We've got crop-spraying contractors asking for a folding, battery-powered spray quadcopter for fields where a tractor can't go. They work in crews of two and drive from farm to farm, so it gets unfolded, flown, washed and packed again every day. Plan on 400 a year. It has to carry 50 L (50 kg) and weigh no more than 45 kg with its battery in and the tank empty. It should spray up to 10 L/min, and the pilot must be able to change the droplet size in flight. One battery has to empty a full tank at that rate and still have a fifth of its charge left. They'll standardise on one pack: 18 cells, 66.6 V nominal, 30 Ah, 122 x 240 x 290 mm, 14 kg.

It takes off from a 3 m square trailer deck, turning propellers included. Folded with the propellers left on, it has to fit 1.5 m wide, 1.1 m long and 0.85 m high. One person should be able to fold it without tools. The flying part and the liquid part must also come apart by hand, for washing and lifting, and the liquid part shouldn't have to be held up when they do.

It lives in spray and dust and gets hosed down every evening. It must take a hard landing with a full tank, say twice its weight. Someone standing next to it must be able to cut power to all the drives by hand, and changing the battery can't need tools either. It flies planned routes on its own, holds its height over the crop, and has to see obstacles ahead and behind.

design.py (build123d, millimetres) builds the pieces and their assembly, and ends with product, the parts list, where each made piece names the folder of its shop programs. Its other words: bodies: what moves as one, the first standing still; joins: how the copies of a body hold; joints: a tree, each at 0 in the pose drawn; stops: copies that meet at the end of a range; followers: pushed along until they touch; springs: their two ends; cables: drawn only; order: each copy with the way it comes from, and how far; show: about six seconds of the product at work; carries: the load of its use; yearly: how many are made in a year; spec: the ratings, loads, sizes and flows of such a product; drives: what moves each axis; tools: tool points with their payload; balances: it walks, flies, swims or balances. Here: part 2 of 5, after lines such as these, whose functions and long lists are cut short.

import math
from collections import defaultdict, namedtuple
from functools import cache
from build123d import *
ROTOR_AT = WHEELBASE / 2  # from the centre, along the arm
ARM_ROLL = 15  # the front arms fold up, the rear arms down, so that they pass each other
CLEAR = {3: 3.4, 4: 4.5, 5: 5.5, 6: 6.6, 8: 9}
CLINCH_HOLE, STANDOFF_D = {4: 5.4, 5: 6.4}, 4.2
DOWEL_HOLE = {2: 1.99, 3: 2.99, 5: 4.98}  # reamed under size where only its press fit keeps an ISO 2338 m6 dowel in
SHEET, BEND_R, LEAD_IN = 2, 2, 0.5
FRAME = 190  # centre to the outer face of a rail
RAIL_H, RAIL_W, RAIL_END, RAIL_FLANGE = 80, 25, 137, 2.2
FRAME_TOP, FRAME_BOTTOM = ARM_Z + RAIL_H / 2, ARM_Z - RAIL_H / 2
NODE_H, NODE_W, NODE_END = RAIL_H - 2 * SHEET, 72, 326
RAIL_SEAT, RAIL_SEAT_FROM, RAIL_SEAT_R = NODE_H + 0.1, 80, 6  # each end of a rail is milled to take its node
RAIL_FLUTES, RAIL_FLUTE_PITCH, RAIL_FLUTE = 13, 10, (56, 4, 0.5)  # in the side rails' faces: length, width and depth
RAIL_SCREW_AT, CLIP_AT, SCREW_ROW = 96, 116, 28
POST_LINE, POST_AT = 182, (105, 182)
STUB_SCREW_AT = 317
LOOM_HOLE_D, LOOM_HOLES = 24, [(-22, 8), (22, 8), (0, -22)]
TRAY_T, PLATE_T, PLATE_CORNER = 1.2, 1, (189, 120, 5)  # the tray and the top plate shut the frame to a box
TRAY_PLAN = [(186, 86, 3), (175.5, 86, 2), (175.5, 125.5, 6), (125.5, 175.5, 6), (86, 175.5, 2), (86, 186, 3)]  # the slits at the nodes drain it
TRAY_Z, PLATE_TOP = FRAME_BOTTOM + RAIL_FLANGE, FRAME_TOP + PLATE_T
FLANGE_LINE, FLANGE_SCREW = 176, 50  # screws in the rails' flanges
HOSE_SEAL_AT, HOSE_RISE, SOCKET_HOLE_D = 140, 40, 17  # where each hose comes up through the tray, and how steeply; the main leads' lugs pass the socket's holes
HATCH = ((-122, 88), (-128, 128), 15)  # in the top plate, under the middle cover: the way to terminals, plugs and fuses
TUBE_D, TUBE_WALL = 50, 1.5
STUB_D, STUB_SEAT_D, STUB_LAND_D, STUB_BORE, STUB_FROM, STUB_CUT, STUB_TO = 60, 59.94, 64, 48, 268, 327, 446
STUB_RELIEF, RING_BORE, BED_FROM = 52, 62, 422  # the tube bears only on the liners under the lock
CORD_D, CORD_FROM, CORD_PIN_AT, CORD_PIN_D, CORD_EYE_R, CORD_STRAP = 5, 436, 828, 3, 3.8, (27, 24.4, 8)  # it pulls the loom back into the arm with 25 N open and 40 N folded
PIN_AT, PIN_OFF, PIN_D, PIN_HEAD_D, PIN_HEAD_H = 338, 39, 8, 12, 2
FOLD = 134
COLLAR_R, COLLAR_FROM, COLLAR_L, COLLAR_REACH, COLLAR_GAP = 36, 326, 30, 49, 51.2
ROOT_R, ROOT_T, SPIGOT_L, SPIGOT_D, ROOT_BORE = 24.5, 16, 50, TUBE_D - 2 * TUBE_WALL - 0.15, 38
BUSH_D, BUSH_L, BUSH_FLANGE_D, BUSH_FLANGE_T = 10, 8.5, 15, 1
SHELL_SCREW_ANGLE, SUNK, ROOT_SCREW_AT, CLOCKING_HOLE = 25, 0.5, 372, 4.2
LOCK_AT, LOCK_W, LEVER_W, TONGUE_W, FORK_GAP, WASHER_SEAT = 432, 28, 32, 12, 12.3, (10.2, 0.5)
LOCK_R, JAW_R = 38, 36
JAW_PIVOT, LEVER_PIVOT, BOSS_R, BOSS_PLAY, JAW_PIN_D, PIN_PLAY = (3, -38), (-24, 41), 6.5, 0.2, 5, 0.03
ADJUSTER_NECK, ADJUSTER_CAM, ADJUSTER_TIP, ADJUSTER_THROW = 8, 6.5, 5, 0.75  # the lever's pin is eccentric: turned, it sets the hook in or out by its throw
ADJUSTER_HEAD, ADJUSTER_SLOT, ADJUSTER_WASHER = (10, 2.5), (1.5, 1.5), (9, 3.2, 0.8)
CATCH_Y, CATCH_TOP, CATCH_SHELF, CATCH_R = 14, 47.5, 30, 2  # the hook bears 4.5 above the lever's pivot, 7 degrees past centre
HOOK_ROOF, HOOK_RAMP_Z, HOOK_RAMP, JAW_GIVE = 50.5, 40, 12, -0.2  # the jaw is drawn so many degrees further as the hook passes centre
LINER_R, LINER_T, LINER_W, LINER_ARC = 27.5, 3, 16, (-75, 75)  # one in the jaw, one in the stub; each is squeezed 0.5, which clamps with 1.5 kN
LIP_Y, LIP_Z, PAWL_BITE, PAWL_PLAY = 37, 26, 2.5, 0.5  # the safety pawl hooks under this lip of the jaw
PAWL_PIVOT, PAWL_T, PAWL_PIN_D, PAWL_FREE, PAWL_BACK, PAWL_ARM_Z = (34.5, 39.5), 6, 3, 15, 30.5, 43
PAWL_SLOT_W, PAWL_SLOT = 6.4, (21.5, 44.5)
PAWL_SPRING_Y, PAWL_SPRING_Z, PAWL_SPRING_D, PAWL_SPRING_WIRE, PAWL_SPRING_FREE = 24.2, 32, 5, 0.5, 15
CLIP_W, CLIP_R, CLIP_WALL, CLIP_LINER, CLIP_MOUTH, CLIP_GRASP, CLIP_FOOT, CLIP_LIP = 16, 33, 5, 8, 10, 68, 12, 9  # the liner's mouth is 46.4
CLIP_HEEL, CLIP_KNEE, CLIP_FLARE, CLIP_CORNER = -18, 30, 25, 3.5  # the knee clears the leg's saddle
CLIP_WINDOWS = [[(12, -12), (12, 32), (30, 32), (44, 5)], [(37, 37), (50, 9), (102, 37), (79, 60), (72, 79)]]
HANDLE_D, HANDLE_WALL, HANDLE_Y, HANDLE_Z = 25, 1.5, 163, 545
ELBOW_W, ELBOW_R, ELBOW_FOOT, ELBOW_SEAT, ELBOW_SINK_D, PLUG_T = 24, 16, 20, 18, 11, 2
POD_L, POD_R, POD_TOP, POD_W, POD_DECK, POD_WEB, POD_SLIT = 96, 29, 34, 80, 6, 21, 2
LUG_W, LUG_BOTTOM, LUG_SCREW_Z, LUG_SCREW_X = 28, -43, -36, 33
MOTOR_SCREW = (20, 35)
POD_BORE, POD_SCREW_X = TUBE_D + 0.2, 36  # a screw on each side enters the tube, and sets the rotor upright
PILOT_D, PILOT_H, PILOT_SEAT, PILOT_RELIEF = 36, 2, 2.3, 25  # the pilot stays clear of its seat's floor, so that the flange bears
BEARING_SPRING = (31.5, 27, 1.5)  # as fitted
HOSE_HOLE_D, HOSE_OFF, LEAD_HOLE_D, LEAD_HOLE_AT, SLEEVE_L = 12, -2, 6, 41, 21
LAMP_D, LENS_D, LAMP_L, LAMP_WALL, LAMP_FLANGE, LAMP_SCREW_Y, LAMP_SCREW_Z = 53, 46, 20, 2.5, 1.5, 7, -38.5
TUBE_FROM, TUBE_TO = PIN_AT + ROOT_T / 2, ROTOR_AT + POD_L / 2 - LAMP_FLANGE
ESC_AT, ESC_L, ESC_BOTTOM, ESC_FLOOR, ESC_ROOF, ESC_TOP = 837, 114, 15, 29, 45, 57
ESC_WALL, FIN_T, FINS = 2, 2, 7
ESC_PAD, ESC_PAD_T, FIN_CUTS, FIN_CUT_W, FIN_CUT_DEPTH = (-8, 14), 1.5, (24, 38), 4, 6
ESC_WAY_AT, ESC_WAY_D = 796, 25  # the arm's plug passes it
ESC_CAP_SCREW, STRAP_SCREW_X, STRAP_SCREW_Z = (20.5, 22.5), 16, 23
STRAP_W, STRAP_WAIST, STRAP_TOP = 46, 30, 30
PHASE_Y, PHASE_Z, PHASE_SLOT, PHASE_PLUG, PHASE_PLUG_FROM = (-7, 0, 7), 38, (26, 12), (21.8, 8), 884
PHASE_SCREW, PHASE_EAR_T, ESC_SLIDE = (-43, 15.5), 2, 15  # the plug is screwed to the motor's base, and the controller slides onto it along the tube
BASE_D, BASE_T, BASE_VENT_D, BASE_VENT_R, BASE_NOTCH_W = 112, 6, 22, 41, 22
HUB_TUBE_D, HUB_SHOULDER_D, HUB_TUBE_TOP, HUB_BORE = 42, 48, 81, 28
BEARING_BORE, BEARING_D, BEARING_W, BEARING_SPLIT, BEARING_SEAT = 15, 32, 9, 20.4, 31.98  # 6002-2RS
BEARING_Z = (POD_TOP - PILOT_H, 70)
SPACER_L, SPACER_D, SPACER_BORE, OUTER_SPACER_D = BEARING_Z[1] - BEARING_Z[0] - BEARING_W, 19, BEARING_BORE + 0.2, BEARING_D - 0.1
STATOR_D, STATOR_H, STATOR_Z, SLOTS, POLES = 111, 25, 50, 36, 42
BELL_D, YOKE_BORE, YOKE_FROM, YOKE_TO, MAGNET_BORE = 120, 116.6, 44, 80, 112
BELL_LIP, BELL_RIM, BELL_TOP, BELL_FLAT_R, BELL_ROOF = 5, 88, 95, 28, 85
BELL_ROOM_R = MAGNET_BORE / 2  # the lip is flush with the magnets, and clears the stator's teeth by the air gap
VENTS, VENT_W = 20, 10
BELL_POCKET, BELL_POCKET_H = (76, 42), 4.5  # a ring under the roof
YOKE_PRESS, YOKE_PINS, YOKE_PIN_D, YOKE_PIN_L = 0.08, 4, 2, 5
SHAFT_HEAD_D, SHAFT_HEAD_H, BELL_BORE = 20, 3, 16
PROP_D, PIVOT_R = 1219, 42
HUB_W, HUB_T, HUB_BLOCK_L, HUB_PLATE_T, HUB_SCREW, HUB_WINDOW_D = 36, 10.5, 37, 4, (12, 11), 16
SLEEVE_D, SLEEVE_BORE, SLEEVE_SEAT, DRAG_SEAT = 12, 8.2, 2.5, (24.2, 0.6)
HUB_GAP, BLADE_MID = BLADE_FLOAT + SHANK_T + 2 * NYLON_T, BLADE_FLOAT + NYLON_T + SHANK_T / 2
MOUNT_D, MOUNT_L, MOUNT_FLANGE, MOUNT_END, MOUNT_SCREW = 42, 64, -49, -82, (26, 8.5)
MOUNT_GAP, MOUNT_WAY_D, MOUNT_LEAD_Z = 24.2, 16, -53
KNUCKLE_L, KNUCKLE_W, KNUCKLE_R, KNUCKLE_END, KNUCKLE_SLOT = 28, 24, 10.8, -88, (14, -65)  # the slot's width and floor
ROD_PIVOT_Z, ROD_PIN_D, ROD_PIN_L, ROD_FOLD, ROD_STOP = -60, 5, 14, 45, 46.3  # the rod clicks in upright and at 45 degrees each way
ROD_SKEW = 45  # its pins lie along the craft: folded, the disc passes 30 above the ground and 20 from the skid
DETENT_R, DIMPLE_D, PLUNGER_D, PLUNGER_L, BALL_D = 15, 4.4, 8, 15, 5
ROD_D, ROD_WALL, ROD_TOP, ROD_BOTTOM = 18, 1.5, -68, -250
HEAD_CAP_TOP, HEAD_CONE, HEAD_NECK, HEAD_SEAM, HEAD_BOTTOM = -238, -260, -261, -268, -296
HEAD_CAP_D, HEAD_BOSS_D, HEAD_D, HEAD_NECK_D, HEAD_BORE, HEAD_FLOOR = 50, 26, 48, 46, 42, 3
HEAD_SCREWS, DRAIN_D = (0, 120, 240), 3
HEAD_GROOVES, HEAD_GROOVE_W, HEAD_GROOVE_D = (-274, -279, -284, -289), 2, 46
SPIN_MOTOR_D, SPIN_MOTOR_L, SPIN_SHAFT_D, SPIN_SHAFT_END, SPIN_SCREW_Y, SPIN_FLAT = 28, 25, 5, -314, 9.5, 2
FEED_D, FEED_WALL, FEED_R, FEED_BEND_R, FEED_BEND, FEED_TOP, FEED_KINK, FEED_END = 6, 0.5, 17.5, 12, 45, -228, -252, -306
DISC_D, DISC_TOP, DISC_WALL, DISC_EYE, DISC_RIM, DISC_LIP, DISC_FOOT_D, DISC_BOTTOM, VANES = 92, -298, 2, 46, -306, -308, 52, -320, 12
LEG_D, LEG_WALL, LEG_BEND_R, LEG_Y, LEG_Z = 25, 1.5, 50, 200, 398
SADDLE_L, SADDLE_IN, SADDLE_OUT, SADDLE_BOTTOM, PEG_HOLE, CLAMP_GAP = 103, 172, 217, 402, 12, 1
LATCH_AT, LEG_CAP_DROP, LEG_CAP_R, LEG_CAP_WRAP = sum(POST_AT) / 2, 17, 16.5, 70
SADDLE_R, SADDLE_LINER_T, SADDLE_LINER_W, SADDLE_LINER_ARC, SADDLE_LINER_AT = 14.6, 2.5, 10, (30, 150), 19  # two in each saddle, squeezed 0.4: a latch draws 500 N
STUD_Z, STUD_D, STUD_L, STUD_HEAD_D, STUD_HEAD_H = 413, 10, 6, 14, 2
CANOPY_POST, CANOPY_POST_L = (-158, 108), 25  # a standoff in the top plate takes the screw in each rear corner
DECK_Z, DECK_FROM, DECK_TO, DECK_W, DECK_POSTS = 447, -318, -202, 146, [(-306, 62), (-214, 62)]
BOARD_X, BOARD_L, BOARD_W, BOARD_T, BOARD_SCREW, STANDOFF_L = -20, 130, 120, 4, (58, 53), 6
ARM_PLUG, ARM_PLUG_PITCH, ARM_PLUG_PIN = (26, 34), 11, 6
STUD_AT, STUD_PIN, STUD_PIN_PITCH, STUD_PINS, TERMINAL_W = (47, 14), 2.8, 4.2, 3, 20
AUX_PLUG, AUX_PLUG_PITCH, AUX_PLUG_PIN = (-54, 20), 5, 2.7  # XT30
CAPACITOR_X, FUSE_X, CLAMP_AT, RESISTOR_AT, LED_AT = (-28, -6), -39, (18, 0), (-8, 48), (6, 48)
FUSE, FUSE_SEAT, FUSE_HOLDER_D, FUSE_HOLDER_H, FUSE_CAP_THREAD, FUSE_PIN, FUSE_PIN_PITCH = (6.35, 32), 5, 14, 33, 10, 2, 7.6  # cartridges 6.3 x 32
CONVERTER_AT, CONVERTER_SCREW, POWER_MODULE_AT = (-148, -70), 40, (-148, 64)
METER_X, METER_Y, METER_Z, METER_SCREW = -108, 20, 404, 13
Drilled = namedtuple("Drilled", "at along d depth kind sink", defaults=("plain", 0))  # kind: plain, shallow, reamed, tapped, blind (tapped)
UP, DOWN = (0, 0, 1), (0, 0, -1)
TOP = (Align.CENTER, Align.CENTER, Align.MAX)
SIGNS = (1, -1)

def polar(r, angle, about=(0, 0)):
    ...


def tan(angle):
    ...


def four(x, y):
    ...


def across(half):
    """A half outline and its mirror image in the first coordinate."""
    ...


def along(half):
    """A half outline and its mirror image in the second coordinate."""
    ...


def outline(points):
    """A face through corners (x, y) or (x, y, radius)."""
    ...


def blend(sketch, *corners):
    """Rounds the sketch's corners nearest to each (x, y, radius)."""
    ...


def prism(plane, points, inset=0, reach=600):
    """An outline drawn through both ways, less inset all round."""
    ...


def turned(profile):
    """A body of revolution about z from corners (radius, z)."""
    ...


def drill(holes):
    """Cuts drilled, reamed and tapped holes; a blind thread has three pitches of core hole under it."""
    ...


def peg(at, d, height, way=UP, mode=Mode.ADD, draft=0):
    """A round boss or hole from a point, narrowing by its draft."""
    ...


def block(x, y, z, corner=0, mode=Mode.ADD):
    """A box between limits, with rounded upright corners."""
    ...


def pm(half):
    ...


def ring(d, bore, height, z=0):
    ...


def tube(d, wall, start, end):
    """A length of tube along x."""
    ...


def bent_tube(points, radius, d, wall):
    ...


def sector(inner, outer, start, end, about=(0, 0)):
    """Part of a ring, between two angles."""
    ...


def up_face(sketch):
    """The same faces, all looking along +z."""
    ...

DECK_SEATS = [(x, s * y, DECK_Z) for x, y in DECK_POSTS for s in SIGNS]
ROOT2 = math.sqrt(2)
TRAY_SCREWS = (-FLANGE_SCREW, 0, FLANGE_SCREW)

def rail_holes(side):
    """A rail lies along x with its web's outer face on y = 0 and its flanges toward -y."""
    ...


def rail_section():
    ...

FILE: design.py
def make_rail(side=True):
    with BuildPart() as p:
        extrude(Plane.YZ * rail_section(), amount=RAIL_END, both=True)
        with BuildSketch(Plane.XZ.offset(SHEET)):
            with Locations(*across([(RAIL_END, 0)])):
                RectangleRounded(2 * (RAIL_END - RAIL_SEAT_FROM), RAIL_SEAT, RAIL_SEAT_R)
        extrude(amount=RAIL_W, mode=Mode.SUBTRACT)
        if side:
            with BuildSketch(Plane.XZ):
                with GridLocations(RAIL_FLUTE_PITCH, 0, RAIL_FLUTES, 1):
                    SlotOverall(*RAIL_FLUTE[:2], rotation=90)
            extrude(amount=RAIL_FLUTE[2], mode=Mode.SUBTRACT)
        drill(rail_holes(side))
    return p.part


def folded(path, thickness, radius=BEND_R):
    """The section of a bent sheet, from the corners of its middle line."""
    with BuildSketch() as s:
        with BuildLine():
            FilletPolyline(*path, radius=radius + thickness / 2)
            offset(amount=thickness / 2, side=Side.BOTH, kind=Kind.INTERSECTION)
        make_face()
        for end, before in ((path[0], path[1]), (path[-1], path[-2])):
            way = (Vector(end) - Vector(before)).normalized()
            with Locations(Location(end, math.degrees(math.atan2(way.Y, way.X)))):
                Rectangle(thickness, 2 * thickness, align=(Align.MIN, Align.CENTER), mode=Mode.SUBTRACT)
    return s.sketch


TRAY_NUTS = [place for u in TRAY_SCREWS for v in pm(FLANGE_LINE) for place in ((u, v), (v, u))]
HOSE_SEALS = [polar(HOSE_SEAL_AT, heading) for heading in pm(45)]
CONVERTER_SCREWS = [(CONVERTER_AT[0], CONVERTER_AT[1] + y) for y in pm(CONVERTER_SCREW)]
BOARD_POSTS = [(BOARD_X + x, y) for x, y in four(*BOARD_SCREW)]
METER_SCREWS = [(METER_X + x, 0) for x in pm(METER_SCREW)]


def make_power_tray():
    with BuildPart() as p:
        with BuildSketch():
            add(outline(along(across(TRAY_PLAN))))
            for places, d in ((TRAY_NUTS + CONVERTER_SCREWS, CLINCH_HOLE[4]), (BOARD_POSTS, STANDOFF_D), (METER_SCREWS, CLEAR[4]), ([(METER_X, 0)], 8), (HOSE_SEALS, LOOM_HOLE_D)):
                with Locations(*places):
                    Circle(d / 2, mode=Mode.SUBTRACT)
        extrude(amount=TRAY_T)
    return p.part


def make_top_plate():
    far, near, corner = PLATE_CORNER
    with BuildPart() as p:
        with BuildSketch():
            add(outline(along(across([(far, near, corner), (near, far, corner)]))))
            for places, d in ((four(POST_LINE, POST_AT[0]) + four(POST_AT[0], POST_LINE), CLEAR[6]), (four(FLANGE_SCREW, FLANGE_LINE), CLEAR[4]),
                              (along([(FLANGE_LINE, FLANGE_SCREW)]), CLEAR[4]), (along([(FLANGE_LINE, STUD_AT[1])]), SOCKET_HOLE_D), (along([CANOPY_POST]), STANDOFF_D)):
                with Locations(*places):
                    Circle(d / 2, mode=Mode.SUBTRACT)
        extrude(amount=PLATE_T)
        block(*HATCH[:2], (0, PLATE_T), HATCH[2], Mode.SUBTRACT)
    return p.part


def make_power_board():
    with BuildPart() as p:
        with BuildSketch():
            RectangleRounded(BOARD_L, BOARD_W, 4)
            with Locations(*four(*BOARD_SCREW)):
                Circle(1.6, mode=Mode.SUBTRACT)
            with Locations(*four(*ARM_PLUG)):
                with GridLocations(ARM_PLUG_PITCH, 0, 2, 1):
                    Circle(ARM_PLUG_PIN / 2, mode=Mode.SUBTRACT)
            with Locations(*[(AUX_PLUG[0], y) for y in pm(AUX_PLUG[1])]):
                with GridLocations(AUX_PLUG_PITCH, 0, 2, 1):
                    Circle(AUX_PLUG_PIN / 2, mode=Mode.SUBTRACT)
            with Locations(*[(FUSE_X, y) for y in pm(AUX_PLUG[1])]):
                with GridLocations(FUSE_PIN_PITCH, 0, 2, 1):
                    Circle(FUSE_PIN / 2, mode=Mode.SUBTRACT)
            with Locations(*[(STUD_AT[0], y) for y in pm(STUD_AT[1])]):
                with GridLocations(STUD_PIN_PITCH, STUD_PIN_PITCH, STUD_PINS, STUD_PINS):
                    Circle(STUD_PIN / 2, mode=Mode.SUBTRACT)
        extrude(amount=BOARD_T)
    return p.part


def make_avionics_deck():
    with BuildPart() as p:
        with BuildSketch():
            with Locations(((DECK_FROM + DECK_TO) / 2, 0)):
                RectangleRounded(DECK_TO - DECK_FROM, DECK_W, 8)
            with Locations(*[seat[:2] for seat in DECK_SEATS]):
                Circle(CLEAR[3] / 2, mode=Mode.SUBTRACT)
            with Locations((DECK_FROM + 11, 30)):
                RectangleRounded(12, 36, 5, mode=Mode.SUBTRACT)
        extrude(amount=SHEET)
    return p.part


def make_handle_elbow():
    """It stands on z = 0 over its screw, and leans to -y."""
    centre, half = (HANDLE_Y - POST_LINE, HANDLE_Z - PLATE_TOP), ELBOW_FOOT / 2
    with BuildPart() as p:
        with BuildSketch(Plane.YZ):
            add(outline([(-half, 0), (half, 0), (half, 32, 14), polar(ELBOW_R, 34, centre), centre, polar(ELBOW_R, 235, centre), (-half, 21, 5)]))
            with Locations(centre):
                Circle(ELBOW_R)
                Circle(HANDLE_D / 2 + 0.05, mode=Mode.SUBTRACT)
        extrude(amount=ELBOW_W / 2, both=True)
        peg((0, 0, 0), CLEAR[6], ELBOW_SEAT, mode=Mode.SUBTRACT)
        peg((0, 0, ELBOW_SEAT), ELBOW_SINK_D, 50, mode=Mode.SUBTRACT)
    return p.part


HANDLE_END = POST_AT[0] + ELBOW_W / 2


def make_handle():
    return tube(HANDLE_D, HANDLE_WALL, -HANDLE_END, HANDLE_END)


def clip_centre():
    """Where the folded tube crosses a clip: out from the rail, and up from the arms' axis."""
    (du, dw), lean = polar(1, FOLD), math.cos(math.radians(ARM_ROLL))
    u, w = PIN_AT + PIN_OFF * dw, PIN_OFF * (1 - du)
    run = (CLIP_AT * ROOT2 + u - w * lean) / (dw * lean - du)
    u, w = u + run * du, w + run * dw
    return round((u + w * lean) / ROOT2 - FRAME), round(w * math.sin(math.radians(ARM_ROLL)), 1)


CLIP_CENTRE = clip_centre()
CLIP_ENDS = (CLIP_MOUTH + CLIP_GRASP, 360 + CLIP_MOUTH - CLIP_GRASP)
CLIP_HOLES = [Drilled((0, y, 0), (1, 0, 0), 5, CLIP_FOOT + 1, "tapped") for y in pm(SCREW_ROW)]


def make_arm_clip():
    """Its foot lies on x = 0; y is up on the high clips, down on the low ones."""
    outer, top = CLIP_R + CLIP_WALL, NODE_H / 2
    with BuildPart() as p:
        with BuildSketch() as s:
            add(outline([(0, -top), (CLIP_FOOT, -top, 3), (CLIP_FOOT, CLIP_HEEL, 4), polar(outer, CLIP_ENDS[1], CLIP_CENTRE), CLIP_CENTRE,
                         polar(outer, 140, CLIP_CENTRE), (CLIP_KNEE, top, 5), (0, top)]))
            add(up_face(sector(CLIP_R, outer, *CLIP_ENDS, CLIP_CENTRE)))
            with Locations(CLIP_CENTRE):
                Circle(CLIP_R, mode=Mode.SUBTRACT)
            for end, side in zip(CLIP_ENDS, SIGNS):
                inside, outside, way = polar(CLIP_R, end, CLIP_CENTRE), polar(outer, end, CLIP_CENTRE), CLIP_MOUTH + side * CLIP_FLARE
                add(outline([inside, (*polar(CLIP_LIP, way, inside), 1.2), (*polar(CLIP_LIP, way, outside), 1.2), outside]))
                blend(s, (*outside, 4))
            for corners in CLIP_WINDOWS:
                add(outline([(x, y, CLIP_CORNER) for x, y in corners]), mode=Mode.SUBTRACT)
        extrude(amount=CLIP_W / 2, both=True)
        drill(CLIP_HOLES)
    return p.part


def liner(outer, thickness, arc, width):
    with BuildPart() as p:
        extrude(sector(outer - thickness, outer, *arc), amount=width / 2, both=True)
    return p.part


def make_clip_liner():
    return liner(CLIP_R, CLIP_LINER, CLIP_ENDS, CLIP_W)


# ---------------------------------------------------------------- fold joint

def radial(x, radius, angle, d, depth, kind="plain", sink=0):
    """A hole toward the x axis; the angle runs from +y to +z."""
    return Drilled((x, *polar(radius, angle)), (0, *polar(-1, angle)), d, depth, kind, sink)


SHELL_ANGLES = (180 - SHELL_SCREW_ANGLE, 180 + SHELL_SCREW_ANGLE)
COLLAR_MID = COLLAR_FROM + COLLAR_L / 2
SUNK_D, STUB_WALL = 11.2 + 2 * SUNK, (STUB_D - STUB_BORE) / 2
STUB_HOLES = [
    *[radial(x - STUB_FROM, seat / 2, a, 5, STUB_WALL, "tapped") for x, seat in ((COLLAR_MID, STUB_D), (LOCK_AT, RING_BORE)) for a in SHELL_ANGLES],
    *[radial(STUB_SCREW_AT - STUB_FROM, STUB_D / 2, a + b, 6, STUB_WALL + 1, "tapped") for a in (90, 270) for b in pm(ARM_ROLL)],
]


STUB_L, LAND_FROM, LAND_TO = STUB_TO - STUB_FROM, COLLAR_FROM + COLLAR_L - STUB_FROM, LOCK_AT - LOCK_W / 2 - STUB_FROM
RING_SEAT_R = (RING_BORE - STUB_D + STUB_SEAT_D) / 2
STUB_OUTSIDE = [(STUB_SEAT_D / 2 - LEAD_IN, 0), (STUB_SEAT_D / 2, LEAD_IN), (STUB_SEAT_D / 2, LAND_FROM), (STUB_LAND_D / 2, LAND_FROM),
                (STUB_LAND_D / 2, LAND_TO), (RING_SEAT_R, LAND_TO), (RING_SEAT_R, STUB_L - LEAD_IN), (RING_SEAT_R - LEAD_IN, STUB_L)]
STUB_INSIDE = [(LINER_R, STUB_L), (LINER_R, BED_FROM - STUB_FROM), (STUB_RELIEF / 2, BED_FROM - STUB_FROM), (STUB_RELIEF / 2, STUB_CUT - STUB_FROM),
               (STUB_BORE / 2, STUB_CUT - STUB_FROM), (STUB_BORE / 2, 0)]


def make_arm_stub():
    """A tube in the node; beyond it only the half shell that the open arm lies in. The collar and the lock ring stop on its land."""
    with BuildPart() as p:
        with Locations(Plane.YZ):
            add(turned(STUB_OUTSIDE + STUB_INSIDE))
        block((STUB_CUT - STUB_FROM, STUB_TO), (0, STUB_D), pm(STUB_D), mode=Mode.SUBTRACT)
        drill(STUB_HOLES)
    return p.part


COLLAR_HOLES = [
    *[radial(0, COLLAR_R, a, CLEAR[5], COLLAR_R - STUB_D / 2 + 1, sink=SUNK_D) for a in SHELL_ANGLES],
    Drilled((PIN_AT - COLLAR_MID, PIN_OFF, COLLAR_R), DOWN, PIN_D, 2 * COLLAR_R, "reamed"),
]


def make_hinge_collar():
    with BuildPart() as p:
        with BuildSketch(Plane.YZ) as s:
            Circle(COLLAR_R)
            add(outline(along([(0, COLLAR_R), (COLLAR_REACH, COLLAR_R, 3)])))
            Circle(STUB_D / 2, mode=Mode.SUBTRACT)
            Rectangle(2 * COLLAR_REACH, COLLAR_GAP, align=(Align.MIN, Align.CENTER), mode=Mode.SUBTRACT)
            blend(s, *along([(COLLAR_REACH, COLLAR_GAP / 2, 1.5)]))
        extrude(amount=COLLAR_L / 2, both=True)
        drill(COLLAR_HOLES)
    return p.part


ROOT_HOLES = [
    *[radial(ROOT_SCREW_AT - PIN_AT, SPIGOT_D / 2, s * (90 - ARM_ROLL), 4, 5, "tapped") for s in SIGNS],
    Drilled((0, PIN_OFF, -ROOT_R), UP, PIN_D, 2, sink=BUSH_D + 2 * LEAD_IN),
    Drilled((0, PIN_OFF, ROOT_R), DOWN, BUSH_D, 2 * ROOT_R, "reamed", BUSH_D + 2 * LEAD_IN),
]


def make_arm_root():
    with BuildPart() as p:
        with BuildSketch(Plane.YZ):
            Circle(ROOT_R)
            Rectangle(PIN_OFF, 2 * ROOT_R, align=(Align.MIN, Align.CENTER))
        extrude(amount=ROOT_T / 2, both=True)
        peg((0, PIN_OFF, -ROOT_R), ROOT_T, 2 * ROOT_R)
        peg((ROOT_T / 2, 0, 0), SPIGOT_D, SPIGOT_L, (1, 0, 0))
        chamfer(p.edges().group_by(Axis.X)[-1], LEAD_IN)
        peg((-ROOT_T / 2, 0, 0), ROOT_BORE, ROOT_T + SPIGOT_L, (1, 0, 0), Mode.SUBTRACT)
        drill(ROOT_HOLES)
    return p.part


PIN_R, PIN_L = PIN_D / 2 - 0.01, 2 * COLLAR_R - 0.2
PIN_PROFILE = [(0, -PIN_L), (PIN_R - 0.5, -PIN_L), (PIN_R, 0.5 - PIN_L), (PIN_R, 0), (PIN_HEAD_D / 2, 0), (PIN_HEAD_D / 2, PIN_HEAD_H - 0.6), (PIN_HEAD_D / 2 - 0.6, PIN_HEAD_H), (0, PIN_HEAD_H)]
PIN_THREAD = Drilled((0, 0, -PIN_L), UP, 4, 9, "blind")


def make_hinge_pin():
    with BuildPart() as p:
        add(turned(PIN_PROFILE))
        drill([PIN_THREAD])
    return p.part


RING_HOLES = [radial(0, LOCK_R, a, CLEAR[5], LOCK_R - RING_BORE / 2 + 1, sink=SUNK_D) for a in SHELL_ANGLES]
TONGUE_HOLES = [Drilled((TONGUE_W / 2, *pivot), (-1, 0, 0), d, TONGUE_W, "reamed") for pivot, d in ((JAW_PIVOT, JAW_PIN_D + PIN_PLAY), (LEVER_PIVOT, ADJUSTER_CAM))]
RING_END, RING_LEDGE = JAW_PIVOT[0] - BOSS_R - BOSS_PLAY, LEVER_PIVOT[1] - BOSS_R - BOSS_PLAY
LOCK_BOTTOM, LEVER_BACK = JAW_PIVOT[1] - BOSS_R, LEVER_PIVOT[0] - BOSS_R


def make_lock_ring():
    """The fixed half of the clamp; its ledge and its lower end face stop the lever and the jaw."""
    with BuildPart() as p:
        with BuildSketch(Plane.YZ) as s:
            add(up_face(sector(RING_BORE / 2, LOCK_R, 120, 240)))
            add(outline([(RING_END, RING_LEDGE), (LEVER_BACK, RING_LEDGE), (LEVER_BACK, 0), (-25, -27), (-14, LOCK_BOTTOM, 3), (RING_END, LOCK_BOTTOM)]))
            Circle(RING_BORE / 2, mode=Mode.SUBTRACT)
            blend(s, (LEVER_BACK, 22.7, 6), (-24, -29, 6))
        extrude(amount=LOCK_W / 2, both=True)
        with BuildSketch(Plane.YZ) as s:
            add(outline([(RING_END, LOCK_BOTTOM), (JAW_PIVOT[0], LOCK_BOTTOM), polar(BOSS_R, 78, JAW_PIVOT), (RING_END, -math.sqrt((RING_BORE / 2) ** 2 - RING_END ** 2))]))
            front = LEVER_PIVOT[0] + BOSS_R
            add(outline([(LEVER_BACK, RING_LEDGE - 1), (LEVER_BACK, LEVER_PIVOT[1]), (front, LEVER_PIVOT[1]), (front, RING_LEDGE, 4.5), (front + 6, RING_LEDGE), (front + 6, RING_LEDGE - 1)]))
            with Locations(JAW_PIVOT, LEVER_PIVOT):
                Circle(BOSS_R)
        extrude(amount=TONGUE_W / 2, both=True)
        peg((TONGUE_W / 2, *JAW_PIVOT), *WASHER_SEAT, (-1, 0, 0), Mode.SUBTRACT)
        drill(RING_HOLES + TONGUE_HOLES)
    return p.part


FORK_MID = FORK_GAP / 2 - TONGUE_W / 2 - 0.1  # the wave washer lies in its seat on the +x side of the tongue
FORK_FLOOR, CUTTER_R = BOSS_R + 1, 4.2


ADJUSTER_AT = (LEVER_PIVOT[0], LEVER_PIVOT[1] - ADJUSTER_THROW)  # its axis in the lever, at the middle of its range
JAW_HOLES = [Drilled((LOCK_W / 2, *JAW_PIVOT), (-1, 0, 0), DOWEL_HOLE[JAW_PIN_D], LOCK_W, "reamed")]
LEVER_HOLES = [Drilled((LEVER_W / 2, *ADJUSTER_AT), (-1, 0, 0), d, depth, "reamed") for d, depth in ((ADJUSTER_TIP, LEVER_W), (ADJUSTER_NECK, (LEVER_W - FORK_GAP) / 2 + 1))]


def fork(pivot, holes):
    """The slot for the ring's tongue."""
    block((FORK_MID - FORK_GAP / 2, FORK_MID + FORK_GAP / 2), (pivot[0] - 20, pivot[0] + FORK_FLOOR), (pivot[1] - 20, pivot[1] + 20), mode=Mode.SUBTRACT)
    drill(holes)


def make_lock_jaw():
    with BuildPart() as p:
        with BuildSketch(Plane.YZ) as s:
            add(up_face(sector(TUBE_D / 2 - 1, JAW_R, -50, 50)))
            add(outline([(4, 0), (4, CATCH_TOP, CATCH_R), (CATCH_Y, CATCH_TOP, CATCH_R), (CATCH_Y, CATCH_SHELF, CUTTER_R), (LIP_Y, CATCH_SHELF, 2), (LIP_Y, LIP_Z), (24, LIP_Z),
                         (24, 12), (32, -12), (16, LOCK_BOTTOM, 3), (JAW_PIVOT[0], LOCK_BOTTOM), polar(BOSS_R, 125, JAW_PIVOT), polar(TUBE_D / 2 - 1, -66)]))
            with Locations(JAW_PIVOT):
                Circle(BOSS_R)
            Circle(LINER_R, mode=Mode.SUBTRACT)
            blend(s, (math.sqrt(JAW_R ** 2 - LIP_Z ** 2), LIP_Z, CUTTER_R), (25.2, -25.7, 6))
        extrude(amount=LOCK_W / 2, both=True)
        fork(JAW_PIVOT, JAW_HOLES)
    return p.part


def make_jaw_liner():
    return liner(LINER_R, LINER_T, LINER_ARC, LINER_W)


LEVER_TOP, PAWL_SPRING_L = 58, PAWL_ARM_Z - PAWL_SPRING_Z
PAWL_WINDOW = (PAWL_BACK + math.sqrt(PAWL_SLOT_W ** 2 - PAWL_T ** 2) / 2, PAWL_SLOT[1])  # its end stops the pawl
PAWL_PIN_HOLE = Drilled((LEVER_W / 2, *PAWL_PIVOT), (-1, 0, 0), DOWEL_HOLE[PAWL_PIN_D], LEVER_W, "reamed")

def make_lock_lever():
    """The ramp of its hook draws the jaw shut under the ball of the hand; the liners' spring then pulls it down."""
    hook, shelf, (y, z) = CATCH_Y, CATCH_SHELF + 0.05, LEVER_PIVOT
    nose = hook + (HOOK_RAMP_Z - shelf) * tan(HOOK_RAMP)
    with BuildPart() as p:
        with BuildSketch(Plane.YZ) as s:
            with BuildLine():
                Line((LEVER_BACK, z), (LEVER_BACK, z + BOSS_R))
                ThreePointArc((LEVER_BACK, z + BOSS_R), (0, LEVER_TOP - 0.2), (30, 47.5))
                ThreePointArc((30, 47.5), (43, 41.5), (57, 41))
                Polyline((57, 41), (57, 37), (27, shelf), (nose, shelf), (hook, HOOK_RAMP_Z), (hook, HOOK_ROOF), (-10, HOOK_ROOF), (y + BOSS_R, z))
                ThreePointArc((y + BOSS_R, z), (y, z - BOSS_R), (LEVER_BACK, z))
            make_face()
            blend(s, (nose, shelf, 3), (hook, HOOK_ROOF, CUTTER_R), (-10, HOOK_ROOF, 8), (y + BOSS_R, z, 5), (57, 41, 1.5), (57, 37, 1.5))
        extrude(amount=LEVER_W / 2, both=True)
        fork(LEVER_PIVOT, LEVER_HOLES)
        for (start, end), floor in ((PAWL_SLOT, PAWL_PIVOT[1]), (PAWL_WINDOW, LIP_Z)):
            with BuildSketch(Plane.XY.offset(floor)):
                with Locations((0, (start + end) / 2)):
                    SlotCenterToCenter(end - start, PAWL_SLOT_W, rotation=90)
            extrude(amount=LEVER_TOP - floor, mode=Mode.SUBTRACT)
        peg((0, PAWL_SPRING_Y, PAWL_SPRING_Z), PAWL_SPRING_D + 0.4, PAWL_SPRING_L, mode=Mode.SUBTRACT)
        drill([PAWL_PIN_HOLE])
    return p.part


CAM_FROM, CAM_TO, ADJUSTER_END, ADJUSTER_TOP = FORK_MID - FORK_GAP / 2, FORK_MID + FORK_GAP / 2 + 0.2, 0.3 - LEVER_W / 2, LEVER_W / 2 + 0.2
ADJUSTER_THREAD = Drilled((0, 0, ADJUSTER_END), UP, 3, 7, "blind")
NECK_R, CAM_R, TIP_R = [(d - PIN_PLAY) / 2 for d in (ADJUSTER_NECK, ADJUSTER_CAM, ADJUSTER_TIP)]
ADJUSTER_PROFILE = [(TIP_R - 0.3, ADJUSTER_END), (TIP_R, ADJUSTER_END + 0.3), (TIP_R, CAM_FROM), (NECK_R, CAM_FROM), (NECK_R, ADJUSTER_TOP), (ADJUSTER_HEAD[0] / 2, ADJUSTER_TOP),
                    (ADJUSTER_HEAD[0] / 2, ADJUSTER_TOP + ADJUSTER_HEAD[1])]


def make_lock_adjuster():
    """Its ends lie in the lever's cheeks, its eccentric runs in the ring's tongue. A screw draws its shoulder against the far cheek, and so keeps the setting."""
    top = ADJUSTER_PROFILE[-1][1]
    with BuildPart() as p:
        add(turned([(0, ADJUSTER_END), *ADJUSTER_PROFILE, (0, top)]))
        with BuildSketch(Plane.XY.offset(CAM_FROM)):
            Circle(ADJUSTER_NECK)
            with Locations((0, ADJUSTER_THROW)):
                Circle(CAM_R, mode=Mode.SUBTRACT)
        extrude(amount=CAM_TO - CAM_FROM, mode=Mode.SUBTRACT)
        block(pm(ADJUSTER_SLOT[0] / 2), pm(ADJUSTER_HEAD[0]), (top - ADJUSTER_SLOT[1], top), mode=Mode.SUBTRACT)
        drill([ADJUSTER_THREAD])
    return p.part


PAWL_HOLE = Drilled((*PAWL_PIVOT, PAWL_T), DOWN, PAWL_PIN_D + 0.1, PAWL_T)


def make_safety_pawl():
    """It lies flat, in the lever's y and z. It snaps under the jaw's lip; its red button stands proud until the thumb frees it."""
    tip, tooth, throat = LIP_Y - PAWL_BITE, LIP_Z - PAWL_PLAY, LIP_Y + 0.4
    with BuildPart() as p:
        with BuildSketch():
            add(outline([(PAWL_SLOT[0], PAWL_ARM_Z), (PAWL_BACK, PAWL_ARM_Z, 0.5), (PAWL_BACK, 33), (throat, 32, 0.5), (throat, tooth, 0.3), (tip, tooth), (tip, tooth - 0.8),
                         (38.5, 18.5, 1), (42, 18.5, 1), (42, 36, 3), (38.5, 44, 3), (31, 55, 2), (25, 56, 1.5)]))
        extrude(amount=PAWL_T)
        drill([PAWL_HOLE])
    return p.part


def make_pawl_spring():
    return ring(PAWL_SPRING_D, PAWL_SPRING_D - 2 * PAWL_SPRING_WIRE, PAWL_SPRING_L)


def arm_tube_holes(rear):
    holes = [radial(ESC_WAY_AT - TUBE_FROM, TUBE_D / 2, 90, ESC_WAY_D, 9), radial(ROOT_SCREW_AT - TUBE_FROM, TUBE_D / 2, 270 if rear else 90, CLOCKING_HOLE, 3)]
    holes += [radial(ROTOR_AT + POD_SCREW_X - TUBE_FROM, TUBE_D / 2, angle, CLOCKING_HOLE, 3) for angle in (0, 180)]
    holes += [radial(CORD_PIN_AT - TUBE_FROM, TUBE_D / 2, angle, CORD_PIN_D, 3, "reamed") for angle in (0, 180)]
    if rear:
        holes += [radial(ROTOR_AT + x - TUBE_FROM, TUBE_D / 2, 270, d, 4) for x, d in ((HOSE_OFF, HOSE_HOLE_D), (LEAD_HOLE_AT, LEAD_HOLE_D))]
    return holes


def make_arm_tube(rear=False):
    with BuildPart() as p:
        add(tube(TUBE_D, TUBE_WALL, 0, TUBE_TO - TUBE_FROM))
        drill(arm_tube_holes(rear))
    return p.part


# ---------------------------------------------------------------- rotor pod

MOUNT_SCREWS = [(s * MOUNT_SCREW[0], s * MOUNT_SCREW[1]) for s in SIGNS]
LUG_T = (LUG_W - POD_SLIT) / 2
POD_HOLES = [
    *[Drilled((x, LUG_W / 2, LUG_SCREW_Z), (0, -1, 0), CLEAR[5], LUG_T + 1) for x in pm(LUG_SCREW_X)],
    *[Drilled((x, -LUG_W / 2, LUG_SCREW_Z), (0, 1, 0), 5, LUG_T + 1, "tapped") for x in pm(LUG_SCREW_X)],
    *[Drilled((POD_L / 2, y, LAMP_SCREW_Z), (-1, 0, 0), 3, 7, "blind") for y in pm(LAMP_SCREW_Y)],
    *[Drilled((x, y, LUG_BOTTOM), UP, 4, 13, "blind") for x, y in MOUNT_SCREWS],
    *[radial(POD_SCREW_X, POD_R, angle, 4, POD_R - TUBE_D / 2 + 1, "tapped") for angle in (0, 180)],
    Drilled((HOSE_OFF, 0, LUG_BOTTOM), UP, HOSE_HOLE_D, SLEEVE_L),
    Drilled((LEAD_HOLE_AT, 0, LUG_BOTTOM), UP, LEAD_HOLE_D, SLEEVE_L),
]


def pod_section():
    """As extruded, before it is slit."""
    deck = POD_TOP - POD_DECK
    with BuildSketch() as s:
        Circle(POD_R)
        add(outline(across([(POD_W / 2, POD_TOP, 1), (POD_W / 2, deck, 1), (POD_WEB, deck, 3), (POD_WEB, 0)])))
        add(outline(across([(LUG_W / 2, 0), (LUG_W / 2, LUG_BOTTOM, 2)])))
        Circle(POD_BORE / 2, mode=Mode.SUBTRACT)
    return s.sketch


def make_pod_clamp():
    with BuildPart() as p:
        extrude(Plane.YZ * pod_section(), amount=POD_L / 2, both=True)
        drill([Drilled((-POD_L / 2, 0, 0), (1, 0, 0), POD_BORE - 1, 2, sink=POD_BORE + 4 * LEAD_IN)])
        Box(POD_L, POD_SLIT, -LUG_BOTTOM, align=TOP, mode=Mode.SUBTRACT)
        peg((0, 0, POD_TOP), PILOT_D, PILOT_SEAT, DOWN, Mode.SUBTRACT)
        peg((0, 0, POD_TOP), BEARING_D, PILOT_H + BEARING_SPRING[2], DOWN, Mode.SUBTRACT)
        peg((0, 0, POD_TOP), PILOT_RELIEF, POD_TOP, DOWN, Mode.SUBTRACT)
        drill(POD_HOLES + [Drilled((x, y, POD_TOP), DOWN, CLEAR[4], POD_DECK) for x, y in four(*MOTOR_SCREW)])
    return p.part


ESC_HOLES = [
    *[Drilled((s * ESC_L / 2, t * ESC_CAP_SCREW[0], ESC_CAP_SCREW[1]), (-s, 0, 0), 3, 7, "blind") for s in SIGNS for t in SIGNS],
    *[Drilled((x, t * TUBE_D / 2, STRAP_SCREW_Z), (0, -t, 0), 4, 7, "blind") for x in pm(STRAP_SCREW_X) for t in SIGNS],
]
ESC_WAY = [(ESC_WAY_AT - ESC_AT + x, 0) for x in (0, ESC_SLIDE)]  # a slot, so that the case slides without nipping its leads


def esc_section():
    roof = ESC_ROOF + ESC_WALL
    with BuildSketch() as s:
        add(outline(across([(TUBE_D / 2, roof), (TUBE_D / 2, ESC_BOTTOM, 1)])))
        with Locations((0, (roof + ESC_TOP) / 2 - 1)):
            with GridLocations((TUBE_D - FIN_T) / (FINS - 1), 0, FINS, 1):
                RectangleRounded(FIN_T, ESC_TOP - roof + 2, 0.8)
        Circle(TUBE_D / 2 + 0.05, mode=Mode.SUBTRACT)
        with Locations((0, (ESC_FLOOR + ESC_ROOF) / 2)):
            RectangleRounded(TUBE_D - 2 * ESC_WALL, ESC_ROOF - ESC_FLOOR, 1, mode=Mode.SUBTRACT)
    return s.sketch


def make_esc_case():
    with BuildPart() as p:
        extrude(Plane.YZ * esc_section(), amount=ESC_L / 2, both=True)
        block(ESC_PAD, pm(TUBE_D), (ESC_TOP - ESC_PAD_T, ESC_TOP), mode=Mode.SUBTRACT)
        for x in FIN_CUTS:
            block((x - FIN_CUT_W / 2, x + FIN_CUT_W / 2), pm(TUBE_D), (ESC_TOP - FIN_CUT_DEPTH, ESC_TOP), mode=Mode.SUBTRACT)
        with BuildSketch(Plane.XY.offset(ESC_FLOOR)):
            SlotCenterPoint(((ESC_WAY[0][0] + ESC_WAY[1][0]) / 2, 0), ESC_WAY[1], ESC_WAY_D)
        extrude(amount=ESC_BOTTOM - ESC_FLOOR, mode=Mode.SUBTRACT)
        drill(ESC_HOLES)
    return p.part


def make_esc_pad():
    with BuildPart() as p:
        block((ESC_PAD[0] + 0.3, ESC_PAD[1] - 0.3), pm(TUBE_D / 2), (0, ESC_PAD_T), 1)
    return p.part


def make_esc_cap(phases=False):
    with BuildPart() as p:
        with BuildSketch():
            add(outline(across([(TUBE_D / 2, ESC_TOP - 3, 4), (TUBE_D / 2, ESC_BOTTOM, 1)])))
            Circle(TUBE_D / 2 + 0.4, mode=Mode.SUBTRACT)
            with Locations(*across([ESC_CAP_SCREW])):
                Circle(CLEAR[3] / 2, mode=Mode.SUBTRACT)
            if phases:
                with Locations((0, PHASE_Z)):
                    RectangleRounded(*PHASE_SLOT, 4, mode=Mode.SUBTRACT)
        extrude(amount=SHEET)
    return p.part


def make_esc_strap():
    with BuildPart() as p:
        with BuildSketch(Plane.YZ):
            add(up_face(sector(TUBE_D / 2, TUBE_D / 2 + SHEET, 180, 360)))
            with Locations(*[(y, STRAP_TOP / 2) for y in pm(TUBE_D / 2 + SHEET / 2)]):
                Rectangle(SHEET, STRAP_TOP)
        extrude(amount=STRAP_W / 2, both=True)
        add(prism(Plane.XZ, across([(STRAP_W / 2, STRAP_TOP, 4), (STRAP_W / 2, 15, 4), (STRAP_WAIST / 2, 4, 4), (STRAP_WAIST / 2, -TUBE_D)])), mode=Mode.INTERSECT)
        drill([Drilled((x, TUBE_D, STRAP_SCREW_Z), (0, -1, 0), CLEAR[4], 2 * TUBE_D) for x in pm(STRAP_SCREW_X)])
    return p.part


def lens_dome(inset=0):
    r = LENS_D / 2 - inset
    return turned([(0, 0), (r, 0), (r - 2, LAMP_L - 2 - inset, 7 - inset), (0, LAMP_L - inset)])


def make_lamp_lens():
    """It lies on z = 0, with its tab toward -y."""
    with BuildPart() as p:
        with BuildSketch():
            Circle(LAMP_D / 2)
            add(outline(across([(12, 0), (12, LUG_BOTTOM - 1, 4)])))
            with Locations(*across([(LAMP_SCREW_Y, LAMP_SCREW_Z)])):
                Circle(CLEAR[3] / 2, mode=Mode.SUBTRACT)
        extrude(amount=LAMP_WALL)
        add(lens_dome())
        add(lens_dome(LAMP_WALL), mode=Mode.SUBTRACT)
    return p.part


# ---------------------------------------------------------------- motor and propeller

BEARING_TOP = BEARING_Z[1] + BEARING_W
BASE_OUTSIDE = [(PILOT_D / 2 - 0.03, BEARING_Z[0]), (PILOT_D / 2 - 0.03, POD_TOP), (BASE_D / 2, POD_TOP), (BASE_D / 2, POD_TOP + BASE_T), (HUB_SHOULDER_D / 2, POD_TOP + BASE_T),
                (HUB_SHOULDER_D / 2, STATOR_Z), (HUB_TUBE_D / 2 - 0.02, STATOR_Z), (HUB_TUBE_D / 2 - 0.02, HUB_TUBE_TOP - 1), (HUB_TUBE_D / 2 - 1, HUB_TUBE_TOP)]
BASE_INSIDE = [(HUB_BORE / 2, HUB_TUBE_TOP), (HUB_BORE / 2, BEARING_TOP), (BEARING_SEAT / 2, BEARING_TOP), (BEARING_SEAT / 2, BEARING_Z[0] + 0.4), (BEARING_D / 2 + 0.4, BEARING_Z[0])]
BASE_VENTS = [polar(BASE_VENT_R, a) for a in (0, 90, 270)]


def make_motor_base():
    with BuildPart() as p:
        add(turned(BASE_OUTSIDE + BASE_INSIDE))
        with BuildSketch(Plane.XY.offset(POD_TOP)):
            with Locations(*BASE_VENTS):
                Circle(BASE_VENT_D / 2)
            with Locations((-BASE_D / 2, 0)):
                RectangleRounded(2 * (BASE_D / 2 - BASE_VENT_R + 2), BASE_NOTCH_W, 5)
            with Locations(*four(*MOTOR_SCREW)):
                Circle(2)
            with Locations(*along([PHASE_SCREW])):
                Circle(1.5)
        extrude(amount=BASE_T, mode=Mode.SUBTRACT)
    return p.part


def make_outer_spacer():
    return ring(OUTER_SPACER_D, HUB_BORE, SPACER_L)


def make_inner_spacer():
    return ring(SPACER_D, SPACER_BORE, SPACER_L)


BELL_LIP_R = (YOKE_BORE + YOKE_PRESS) / 2
BELL_OUTSIDE = [(BELL_LIP_R - LEAD_IN, YOKE_TO - BELL_LIP), (BELL_LIP_R, YOKE_TO - BELL_LIP + LEAD_IN), (BELL_LIP_R, YOKE_TO), (BELL_D / 2, YOKE_TO), (BELL_D / 2, BELL_RIM),
                (BELL_FLAT_R, BELL_TOP)]
YOKE_PIN_HOLES = [Drilled((*polar(BELL_D / 2, angle), YOKE_TO - BELL_LIP / 2), (*polar(-1, angle), 0), DOWEL_HOLE[YOKE_PIN_D], YOKE_PIN_L + 1, "reamed")
                  for n in range(YOKE_PINS) for angle in [360 * n / YOKE_PINS + 180 / VENTS]]  # between the vents


def make_motor_bell():
    with BuildPart() as p:
        add(turned([*BELL_OUTSIDE, (BELL_BORE / 2, BELL_TOP), (BELL_BORE / 2, BEARING_TOP), (SPACER_D / 2, BEARING_TOP), (SPACER_D / 2, BELL_ROOF),
                    (BELL_ROOM_R, BELL_ROOF), (BELL_ROOM_R, YOKE_TO - BELL_LIP)]))
        add(ring(*BELL_POCKET, BELL_POCKET_H, BELL_ROOF), mode=Mode.SUBTRACT)
        with BuildSketch(Plane.XY.offset(BELL_ROOF)):
            with PolarLocations(BELL_D / 2 - 3, VENTS):
                Rectangle(12, VENT_W)
        extrude(amount=-12, mode=Mode.SUBTRACT)
        drill([Drilled((x, y, BELL_TOP), DOWN, 4, BELL_TOP - BELL_ROOF, "tapped") for x, y in four(*HUB_SCREW)] + YOKE_PIN_HOLES)
    return p.part


def make_rotor_yoke():
    with BuildPart() as p:
        add(ring(BELL_D, YOKE_BORE, YOKE_TO - YOKE_FROM, YOKE_FROM))
        drill(YOKE_PIN_HOLES)
    return p.part


SHAFT_SEAT_D = BELL_BORE + 0.04
SHAFT_TIP = BEARING_Z[0] + 0.5  # so that the washer clamps the inner rings
SHAFT_PROFILE = [(0, SHAFT_TIP), (BEARING_BORE / 2 - 0.5, SHAFT_TIP), (BEARING_BORE / 2, SHAFT_TIP + 0.8), (BEARING_BORE / 2, BEARING_TOP + 0.5), (SHAFT_SEAT_D / 2, BEARING_TOP + 1.5),
                 (SHAFT_SEAT_D / 2, BELL_TOP), (SHAFT_HEAD_D / 2 - 0.02, BELL_TOP), (SHAFT_HEAD_D / 2 - 0.02, BELL_TOP + SHAFT_HEAD_H - 0.5),
                 (SHAFT_HEAD_D / 2 - 0.5, BELL_TOP + SHAFT_HEAD_H), (0, BELL_TOP + SHAFT_HEAD_H)]
SHAFT_THREAD = Drilled((0, 0, SHAFT_TIP), UP, 6, 13, "blind")


def make_motor_shaft():
    with BuildPart() as p:
        add(turned(SHAFT_PROFILE))
        drill([SHAFT_THREAD])
    return p.part


PIVOTS = across([(PIVOT_R, 0)])
HUB_PLATE_HOLES = [Drilled((x, y, HUB_PLATE_T), DOWN, SLEEVE_D, HUB_PLATE_T, "reamed") for x, y in PIVOTS]


def hub_outline(middle_hole):
    with BuildSketch() as s:
        SlotCenterToCenter(2 * PIVOT_R, HUB_W)
        Circle(middle_hole / 2, mode=Mode.SUBTRACT)
        with Locations(*four(*HUB_SCREW)):
            Circle(CLEAR[4] / 2, mode=Mode.SUBTRACT)
    return s.sketch


def make_propeller_hub():
    """The block in its middle spaces the top plate and stops the blades."""
    with BuildPart() as p:
        extrude(hub_outline(SHAFT_HEAD_D), amount=HUB_T + HUB_GAP)
        for s in SIGNS:
            block(sorted((s * HUB_BLOCK_L / 2, s * 2 * PIVOT_R)), pm(HUB_W), (HUB_T, HUB_T + HUB_GAP), mode=Mode.SUBTRACT)
        for x, y in PIVOTS:
            for d, depth in (DRAG_SEAT, (SLEEVE_D, SLEEVE_SEAT), (8, HUB_T)):
                peg((x, y, HUB_T), d, depth, DOWN, Mode.SUBTRACT)
    return p.part


def make_hub_plate():
    with BuildPart() as p:
        extrude(hub_outline(HUB_WINDOW_D), amount=HUB_PLATE_T)
        drill(HUB_PLATE_HOLES)
    return p.part


SLEEVE_R, SLEEVE_H = SLEEVE_D / 2 - 0.015, SLEEVE_SEAT + HUB_GAP + HUB_PLATE_T
SLEEVE_OUTSIDE = [(SLEEVE_R - 0.3, SLEEVE_H), (SLEEVE_R, SLEEVE_H - 0.3), (SLEEVE_R, 0.3), (SLEEVE_R - 0.3, 0)]


def make_blade_sleeve():
    """The blade's pin, borne in the hub and in the top plate; the screw is torqued down on it and carries no shear."""
    return turned([*SLEEVE_OUTSIDE, (SLEEVE_BORE / 2, 0), (SLEEVE_BORE / 2, SLEEVE_H)])


# ---------------------------------------------------------------- spray head

ROD_BORE, ROD_SEAT = ROD_D - 2 * ROD_WALL, ROD_D + 0.1


def cheek_holes(width, z, d, depth, kind, skew=0):
    return [Drilled((*polar(width / 2, skew + angle), z), (*polar(-1, skew + angle), 0), d, depth, kind) for angle in pm(90)]


def mount_holes(skew):
    cheek = (MOUNT_D - MOUNT_GAP) / 2
    return cheek_holes(MOUNT_D, ROD_PIVOT_Z, DOWEL_HOLE[ROD_PIN_D], cheek, "reamed", skew) + cheek_holes(MOUNT_D, ROD_PIVOT_Z - DETENT_R, PLUNGER_D, cheek, "tapped", skew)


KNUCKLE_HOLES = [*cheek_holes(KNUCKLE_W, ROD_PIVOT_Z, ROD_PIN_D + 0.1, (KNUCKLE_W - KNUCKLE_SLOT[0]) / 2, "plain"),
                 *[Drilled((x, s * KNUCKLE_W / 2, z), (0, -s, 0), 2, 1.5, "shallow", DIMPLE_D)
                   for s in SIGNS for turn in (-ROD_FOLD, 0, ROD_FOLD) for x, z in [polar(DETENT_R, turn - 90, (0, ROD_PIVOT_Z))]]]


def make_rod_mount(skew=-ROD_SKEW):
    """A fork on a flange; its roof stops the knuckle."""
    with BuildPart() as p:
        with BuildSketch(Plane.XY.offset(LUG_BOTTOM)) as s:
            RectangleRounded(MOUNT_L, LUG_W, 5)
            Circle(MOUNT_D / 2)
            blend(s, *[(x, y, 7) for x, y in four(math.sqrt(MOUNT_D ** 2 - LUG_W ** 2) / 2, LUG_W / 2)])
            with Locations(*MOUNT_SCREWS):
                Circle(CLEAR[4] / 2, mode=Mode.SUBTRACT)
            with Locations((HOSE_OFF, 0)):
                Circle(MOUNT_WAY_D / 2, mode=Mode.SUBTRACT)
        extrude(amount=MOUNT_FLANGE - LUG_BOTTOM)
        with BuildSketch(Plane.XY.offset(MOUNT_FLANGE)):
            Circle(MOUNT_D / 2)
            Rectangle(MOUNT_L, MOUNT_GAP, rotation=skew, mode=Mode.SUBTRACT)
        extrude(amount=MOUNT_END - MOUNT_FLANGE)
        drill(mount_holes(skew))
    return p.part


def make_rod_knuckle():
    """The hose and the lead pass between its ears."""
    apex = ROD_PIVOT_Z + KNUCKLE_R / math.cos(math.radians(ROD_FOLD))
    shoulder = apex - KNUCKLE_L / 2 * tan(ROD_FOLD)
    with BuildPart() as p:
        with BuildSketch(Plane.XZ):
            add(outline([(0, apex, KNUCKLE_R), *across([(KNUCKLE_L / 2, shoulder), (KNUCKLE_L / 2, KNUCKLE_END, 2)])]))
        extrude(amount=KNUCKLE_W / 2, both=True)
        block(pm(KNUCKLE_L), pm(KNUCKLE_SLOT[0] / 2), (KNUCKLE_SLOT[1], apex), mode=Mode.SUBTRACT)
        peg((0, 0, KNUCKLE_END), ROD_SEAT, ROD_TOP - KNUCKLE_END, mode=Mode.SUBTRACT)
        peg((0, 0, ROD_TOP), KNUCKLE_SLOT[0], KNUCKLE_SLOT[1] - ROD_TOP, mode=Mode.SUBTRACT)
        drill(KNUCKLE_HOLES)
    return p.part


def make_spray_rod():
    return ring(ROD_D, ROD_BORE, ROD_TOP - ROD_BOTTOM, ROD_BOTTOM)


HEAD_CAP_OUTSIDE = [(HEAD_BOSS_D / 2 - 1, HEAD_CAP_TOP), (HEAD_BOSS_D / 2, HEAD_CAP_TOP - 1), (HEAD_BOSS_D / 2, ROD_BOTTOM + 4), (HEAD_CAP_D / 2, HEAD_CONE + 2), (HEAD_CAP_D / 2, HEAD_SEAM)]
HEAD_CAP_INSIDE = [(HEAD_NECK_D / 2, HEAD_SEAM), (HEAD_NECK_D / 2, HEAD_CONE), (HEAD_BORE / 2 - 1, HEAD_CONE), (ROD_BORE / 2, ROD_BOTTOM - 2), (ROD_BORE / 2, ROD_BOTTOM)]


HEAD_SCREW_Z = (HEAD_NECK + HEAD_SEAM) / 2


def head_screw_holes(outside, d, kind):
    return [Drilled((*polar(outside / 2, angle), HEAD_SCREW_Z), (*polar(-1, angle), 0), d, 2.5, kind) for angle in HEAD_SCREWS]


HEAD_CAP_HOLES = head_screw_holes(HEAD_CAP_D, CLEAR[3], "plain")


def make_head_cap():
    with BuildPart() as p:
        add(turned([*HEAD_CAP_OUTSIDE, *HEAD_CAP_INSIDE, (ROD_SEAT / 2, ROD_BOTTOM), (ROD_SEAT / 2, HEAD_CAP_TOP)]))
        drill(HEAD_CAP_HOLES)
    return p.part


HEAD_ROOM_Z, HEAD_NECK_R = HEAD_BOTTOM + HEAD_FLOOR, HEAD_NECK_D / 2 - 0.04
HEAD_OUTSIDE = [(HEAD_NECK_R - 0.4, HEAD_NECK), (HEAD_NECK_R, HEAD_NECK - 0.8), (HEAD_NECK_R, HEAD_SEAM), (HEAD_D / 2, HEAD_SEAM), (HEAD_D / 2, HEAD_BOTTOM)]
HEAD_HOLES = [*[Drilled((x, y, HEAD_BOTTOM), UP, d, HEAD_FLOOR)
                for x, y, d in ((0, 0, 8), (0, SPIN_SCREW_Y, CLEAR[3]), (0, -SPIN_SCREW_Y, CLEAR[3]), (-FEED_R, 0, FEED_D + 0.1), (FEED_R, 0, DRAIN_D))],
              *head_screw_holes(HEAD_NECK_D, 3, "tapped")]


def make_head_housing():
    with BuildPart() as p:
        add(turned([*HEAD_OUTSIDE, (0, HEAD_BOTTOM), (0, HEAD_ROOM_Z), (HEAD_BORE / 2, HEAD_ROOM_Z), (HEAD_BORE / 2, HEAD_NECK)]))
        add([ring(HEAD_D + 2, HEAD_GROOVE_D, HEAD_GROOVE_W, z - HEAD_GROOVE_W) for z in HEAD_GROOVES], mode=Mode.SUBTRACT)
        drill(HEAD_HOLES)
    return p.part


FEED_PATH = [(HOSE_OFF, 0, FEED_TOP), (HOSE_OFF, 0, FEED_KINK), (-FEED_R, 0, FEED_KINK - (FEED_R + HOSE_OFF) / tan(FEED_BEND)), (-FEED_R, 0, FEED_END)]


def make_feed_tube():
    return bent_tube(FEED_PATH, FEED_BEND_R, FEED_D, FEED_WALL)


DISC_UNDER, DISC_HUB_D = DISC_TOP - DISC_WALL, 10


def make_disc_plate():
    """The lip round its eye centres it on the vanes for welding."""
    r, eye = DISC_D / 2, DISC_EYE / 2
    return turned([(eye, DISC_TOP), (r - 0.5, DISC_TOP, 3), (r, DISC_RIM), (r - DISC_WALL, DISC_RIM), (r - DISC_WALL - 0.4, DISC_UNDER, 1),
                   (eye + 1.85, DISC_UNDER), (eye + 1.7, DISC_UNDER - 1.5), (eye + 0.1, DISC_UNDER - 1.5), (eye, DISC_UNDER + 0.5)])


def make_spray_disc():
    r, foot, floor = DISC_D / 2 - 1, DISC_FOOT_D / 2, DISC_BOTTOM + DISC_WALL
    with BuildPart() as p:
        with BuildSketch(Plane.XY.offset(DISC_UNDER)):
            with PolarLocations((DISC_EYE + DISC_D) / 4 - 1, VANES):
                SlotOverall(17, 1.2)
        extrude(amount=DISC_BOTTOM - DISC_UNDER, taper=-0.6)
        add(turned([(0, DISC_BOTTOM), (foot, DISC_BOTTOM), (r, DISC_LIP - DISC_WALL), (r, DISC_TOP), (0, DISC_TOP)]), mode=Mode.INTERSECT)
        add(turned([(0, DISC_BOTTOM), (foot, DISC_BOTTOM), (r, DISC_LIP - DISC_WALL), (r, DISC_LIP), (foot - 0.5, floor), (DISC_HUB_D / 2, floor),
                    (DISC_HUB_D / 2 - 0.3, DISC_RIM), (0, DISC_RIM)]))
        with BuildSketch(Plane.XY.offset(DISC_RIM)):
            Circle(SPIN_SHAFT_D / 2 + 0.03)
            with Locations((SPIN_FLAT + 0.03, 0)):
                Rectangle(2, SPIN_SHAFT_D, align=(Align.MIN, Align.CENTER), mode=Mode.SUBTRACT)
        extrude(amount=SPIN_SHAFT_END - DISC_RIM, mode=Mode.SUBTRACT)
        peg((0, 0, DISC_BOTTOM), 3.2, SPIN_SHAFT_END - DISC_BOTTOM, mode=Mode.SUBTRACT)
    return p.part


# ---------------------------------------------------------------- leg and tank fittings

POST_XS = [x - LATCH_AT for x in POST_AT]
SADDLE_HOLES = [
    *[Drilled((x, y, FRAME_BOTTOM - LEG_Z), DOWN, d, FRAME_BOTTOM - SADDLE_BOTTOM) for x in POST_XS for y, d in ((POST_LINE - LEG_Y, CLEAR[6]), (0, PEG_HOLE))],
    Drilled((0, SADDLE_OUT - LEG_Y, STUD_Z - LEG_Z), (0, -1, 0), 6, 9.5, "blind"),
    *[Drilled((x, SADDLE_IN - LEG_Y + 7.5, FRAME_BOTTOM - LEG_Z), DOWN, 10, FRAME_BOTTOM - SADDLE_BOTTOM) for x in (-21, -7, 7, 21)],  # to lighten it
]


def saddle_section():
    back, front, top, bottom = SADDLE_IN - LEG_Y, SADDLE_OUT - LEG_Y, FRAME_BOTTOM - LEG_Z, SADDLE_BOTTOM - LEG_Z
    with BuildSketch() as s:
        add(outline([(back, bottom, 2), (front, bottom, 1), (front, top, 1), (back, top, 2)]))
        Circle(SADDLE_R, mode=Mode.SUBTRACT)
    return s.sketch


def make_leg_saddle():
    """It stays on the frame. Its groove finds the leg's tube, and the head of the leg's screw is the peg in one of its holes."""
    with BuildPart() as p:
        extrude(Plane.YZ * saddle_section(), amount=SADDLE_L / 2, both=True)
        drill(SADDLE_HOLES)
    return p.part
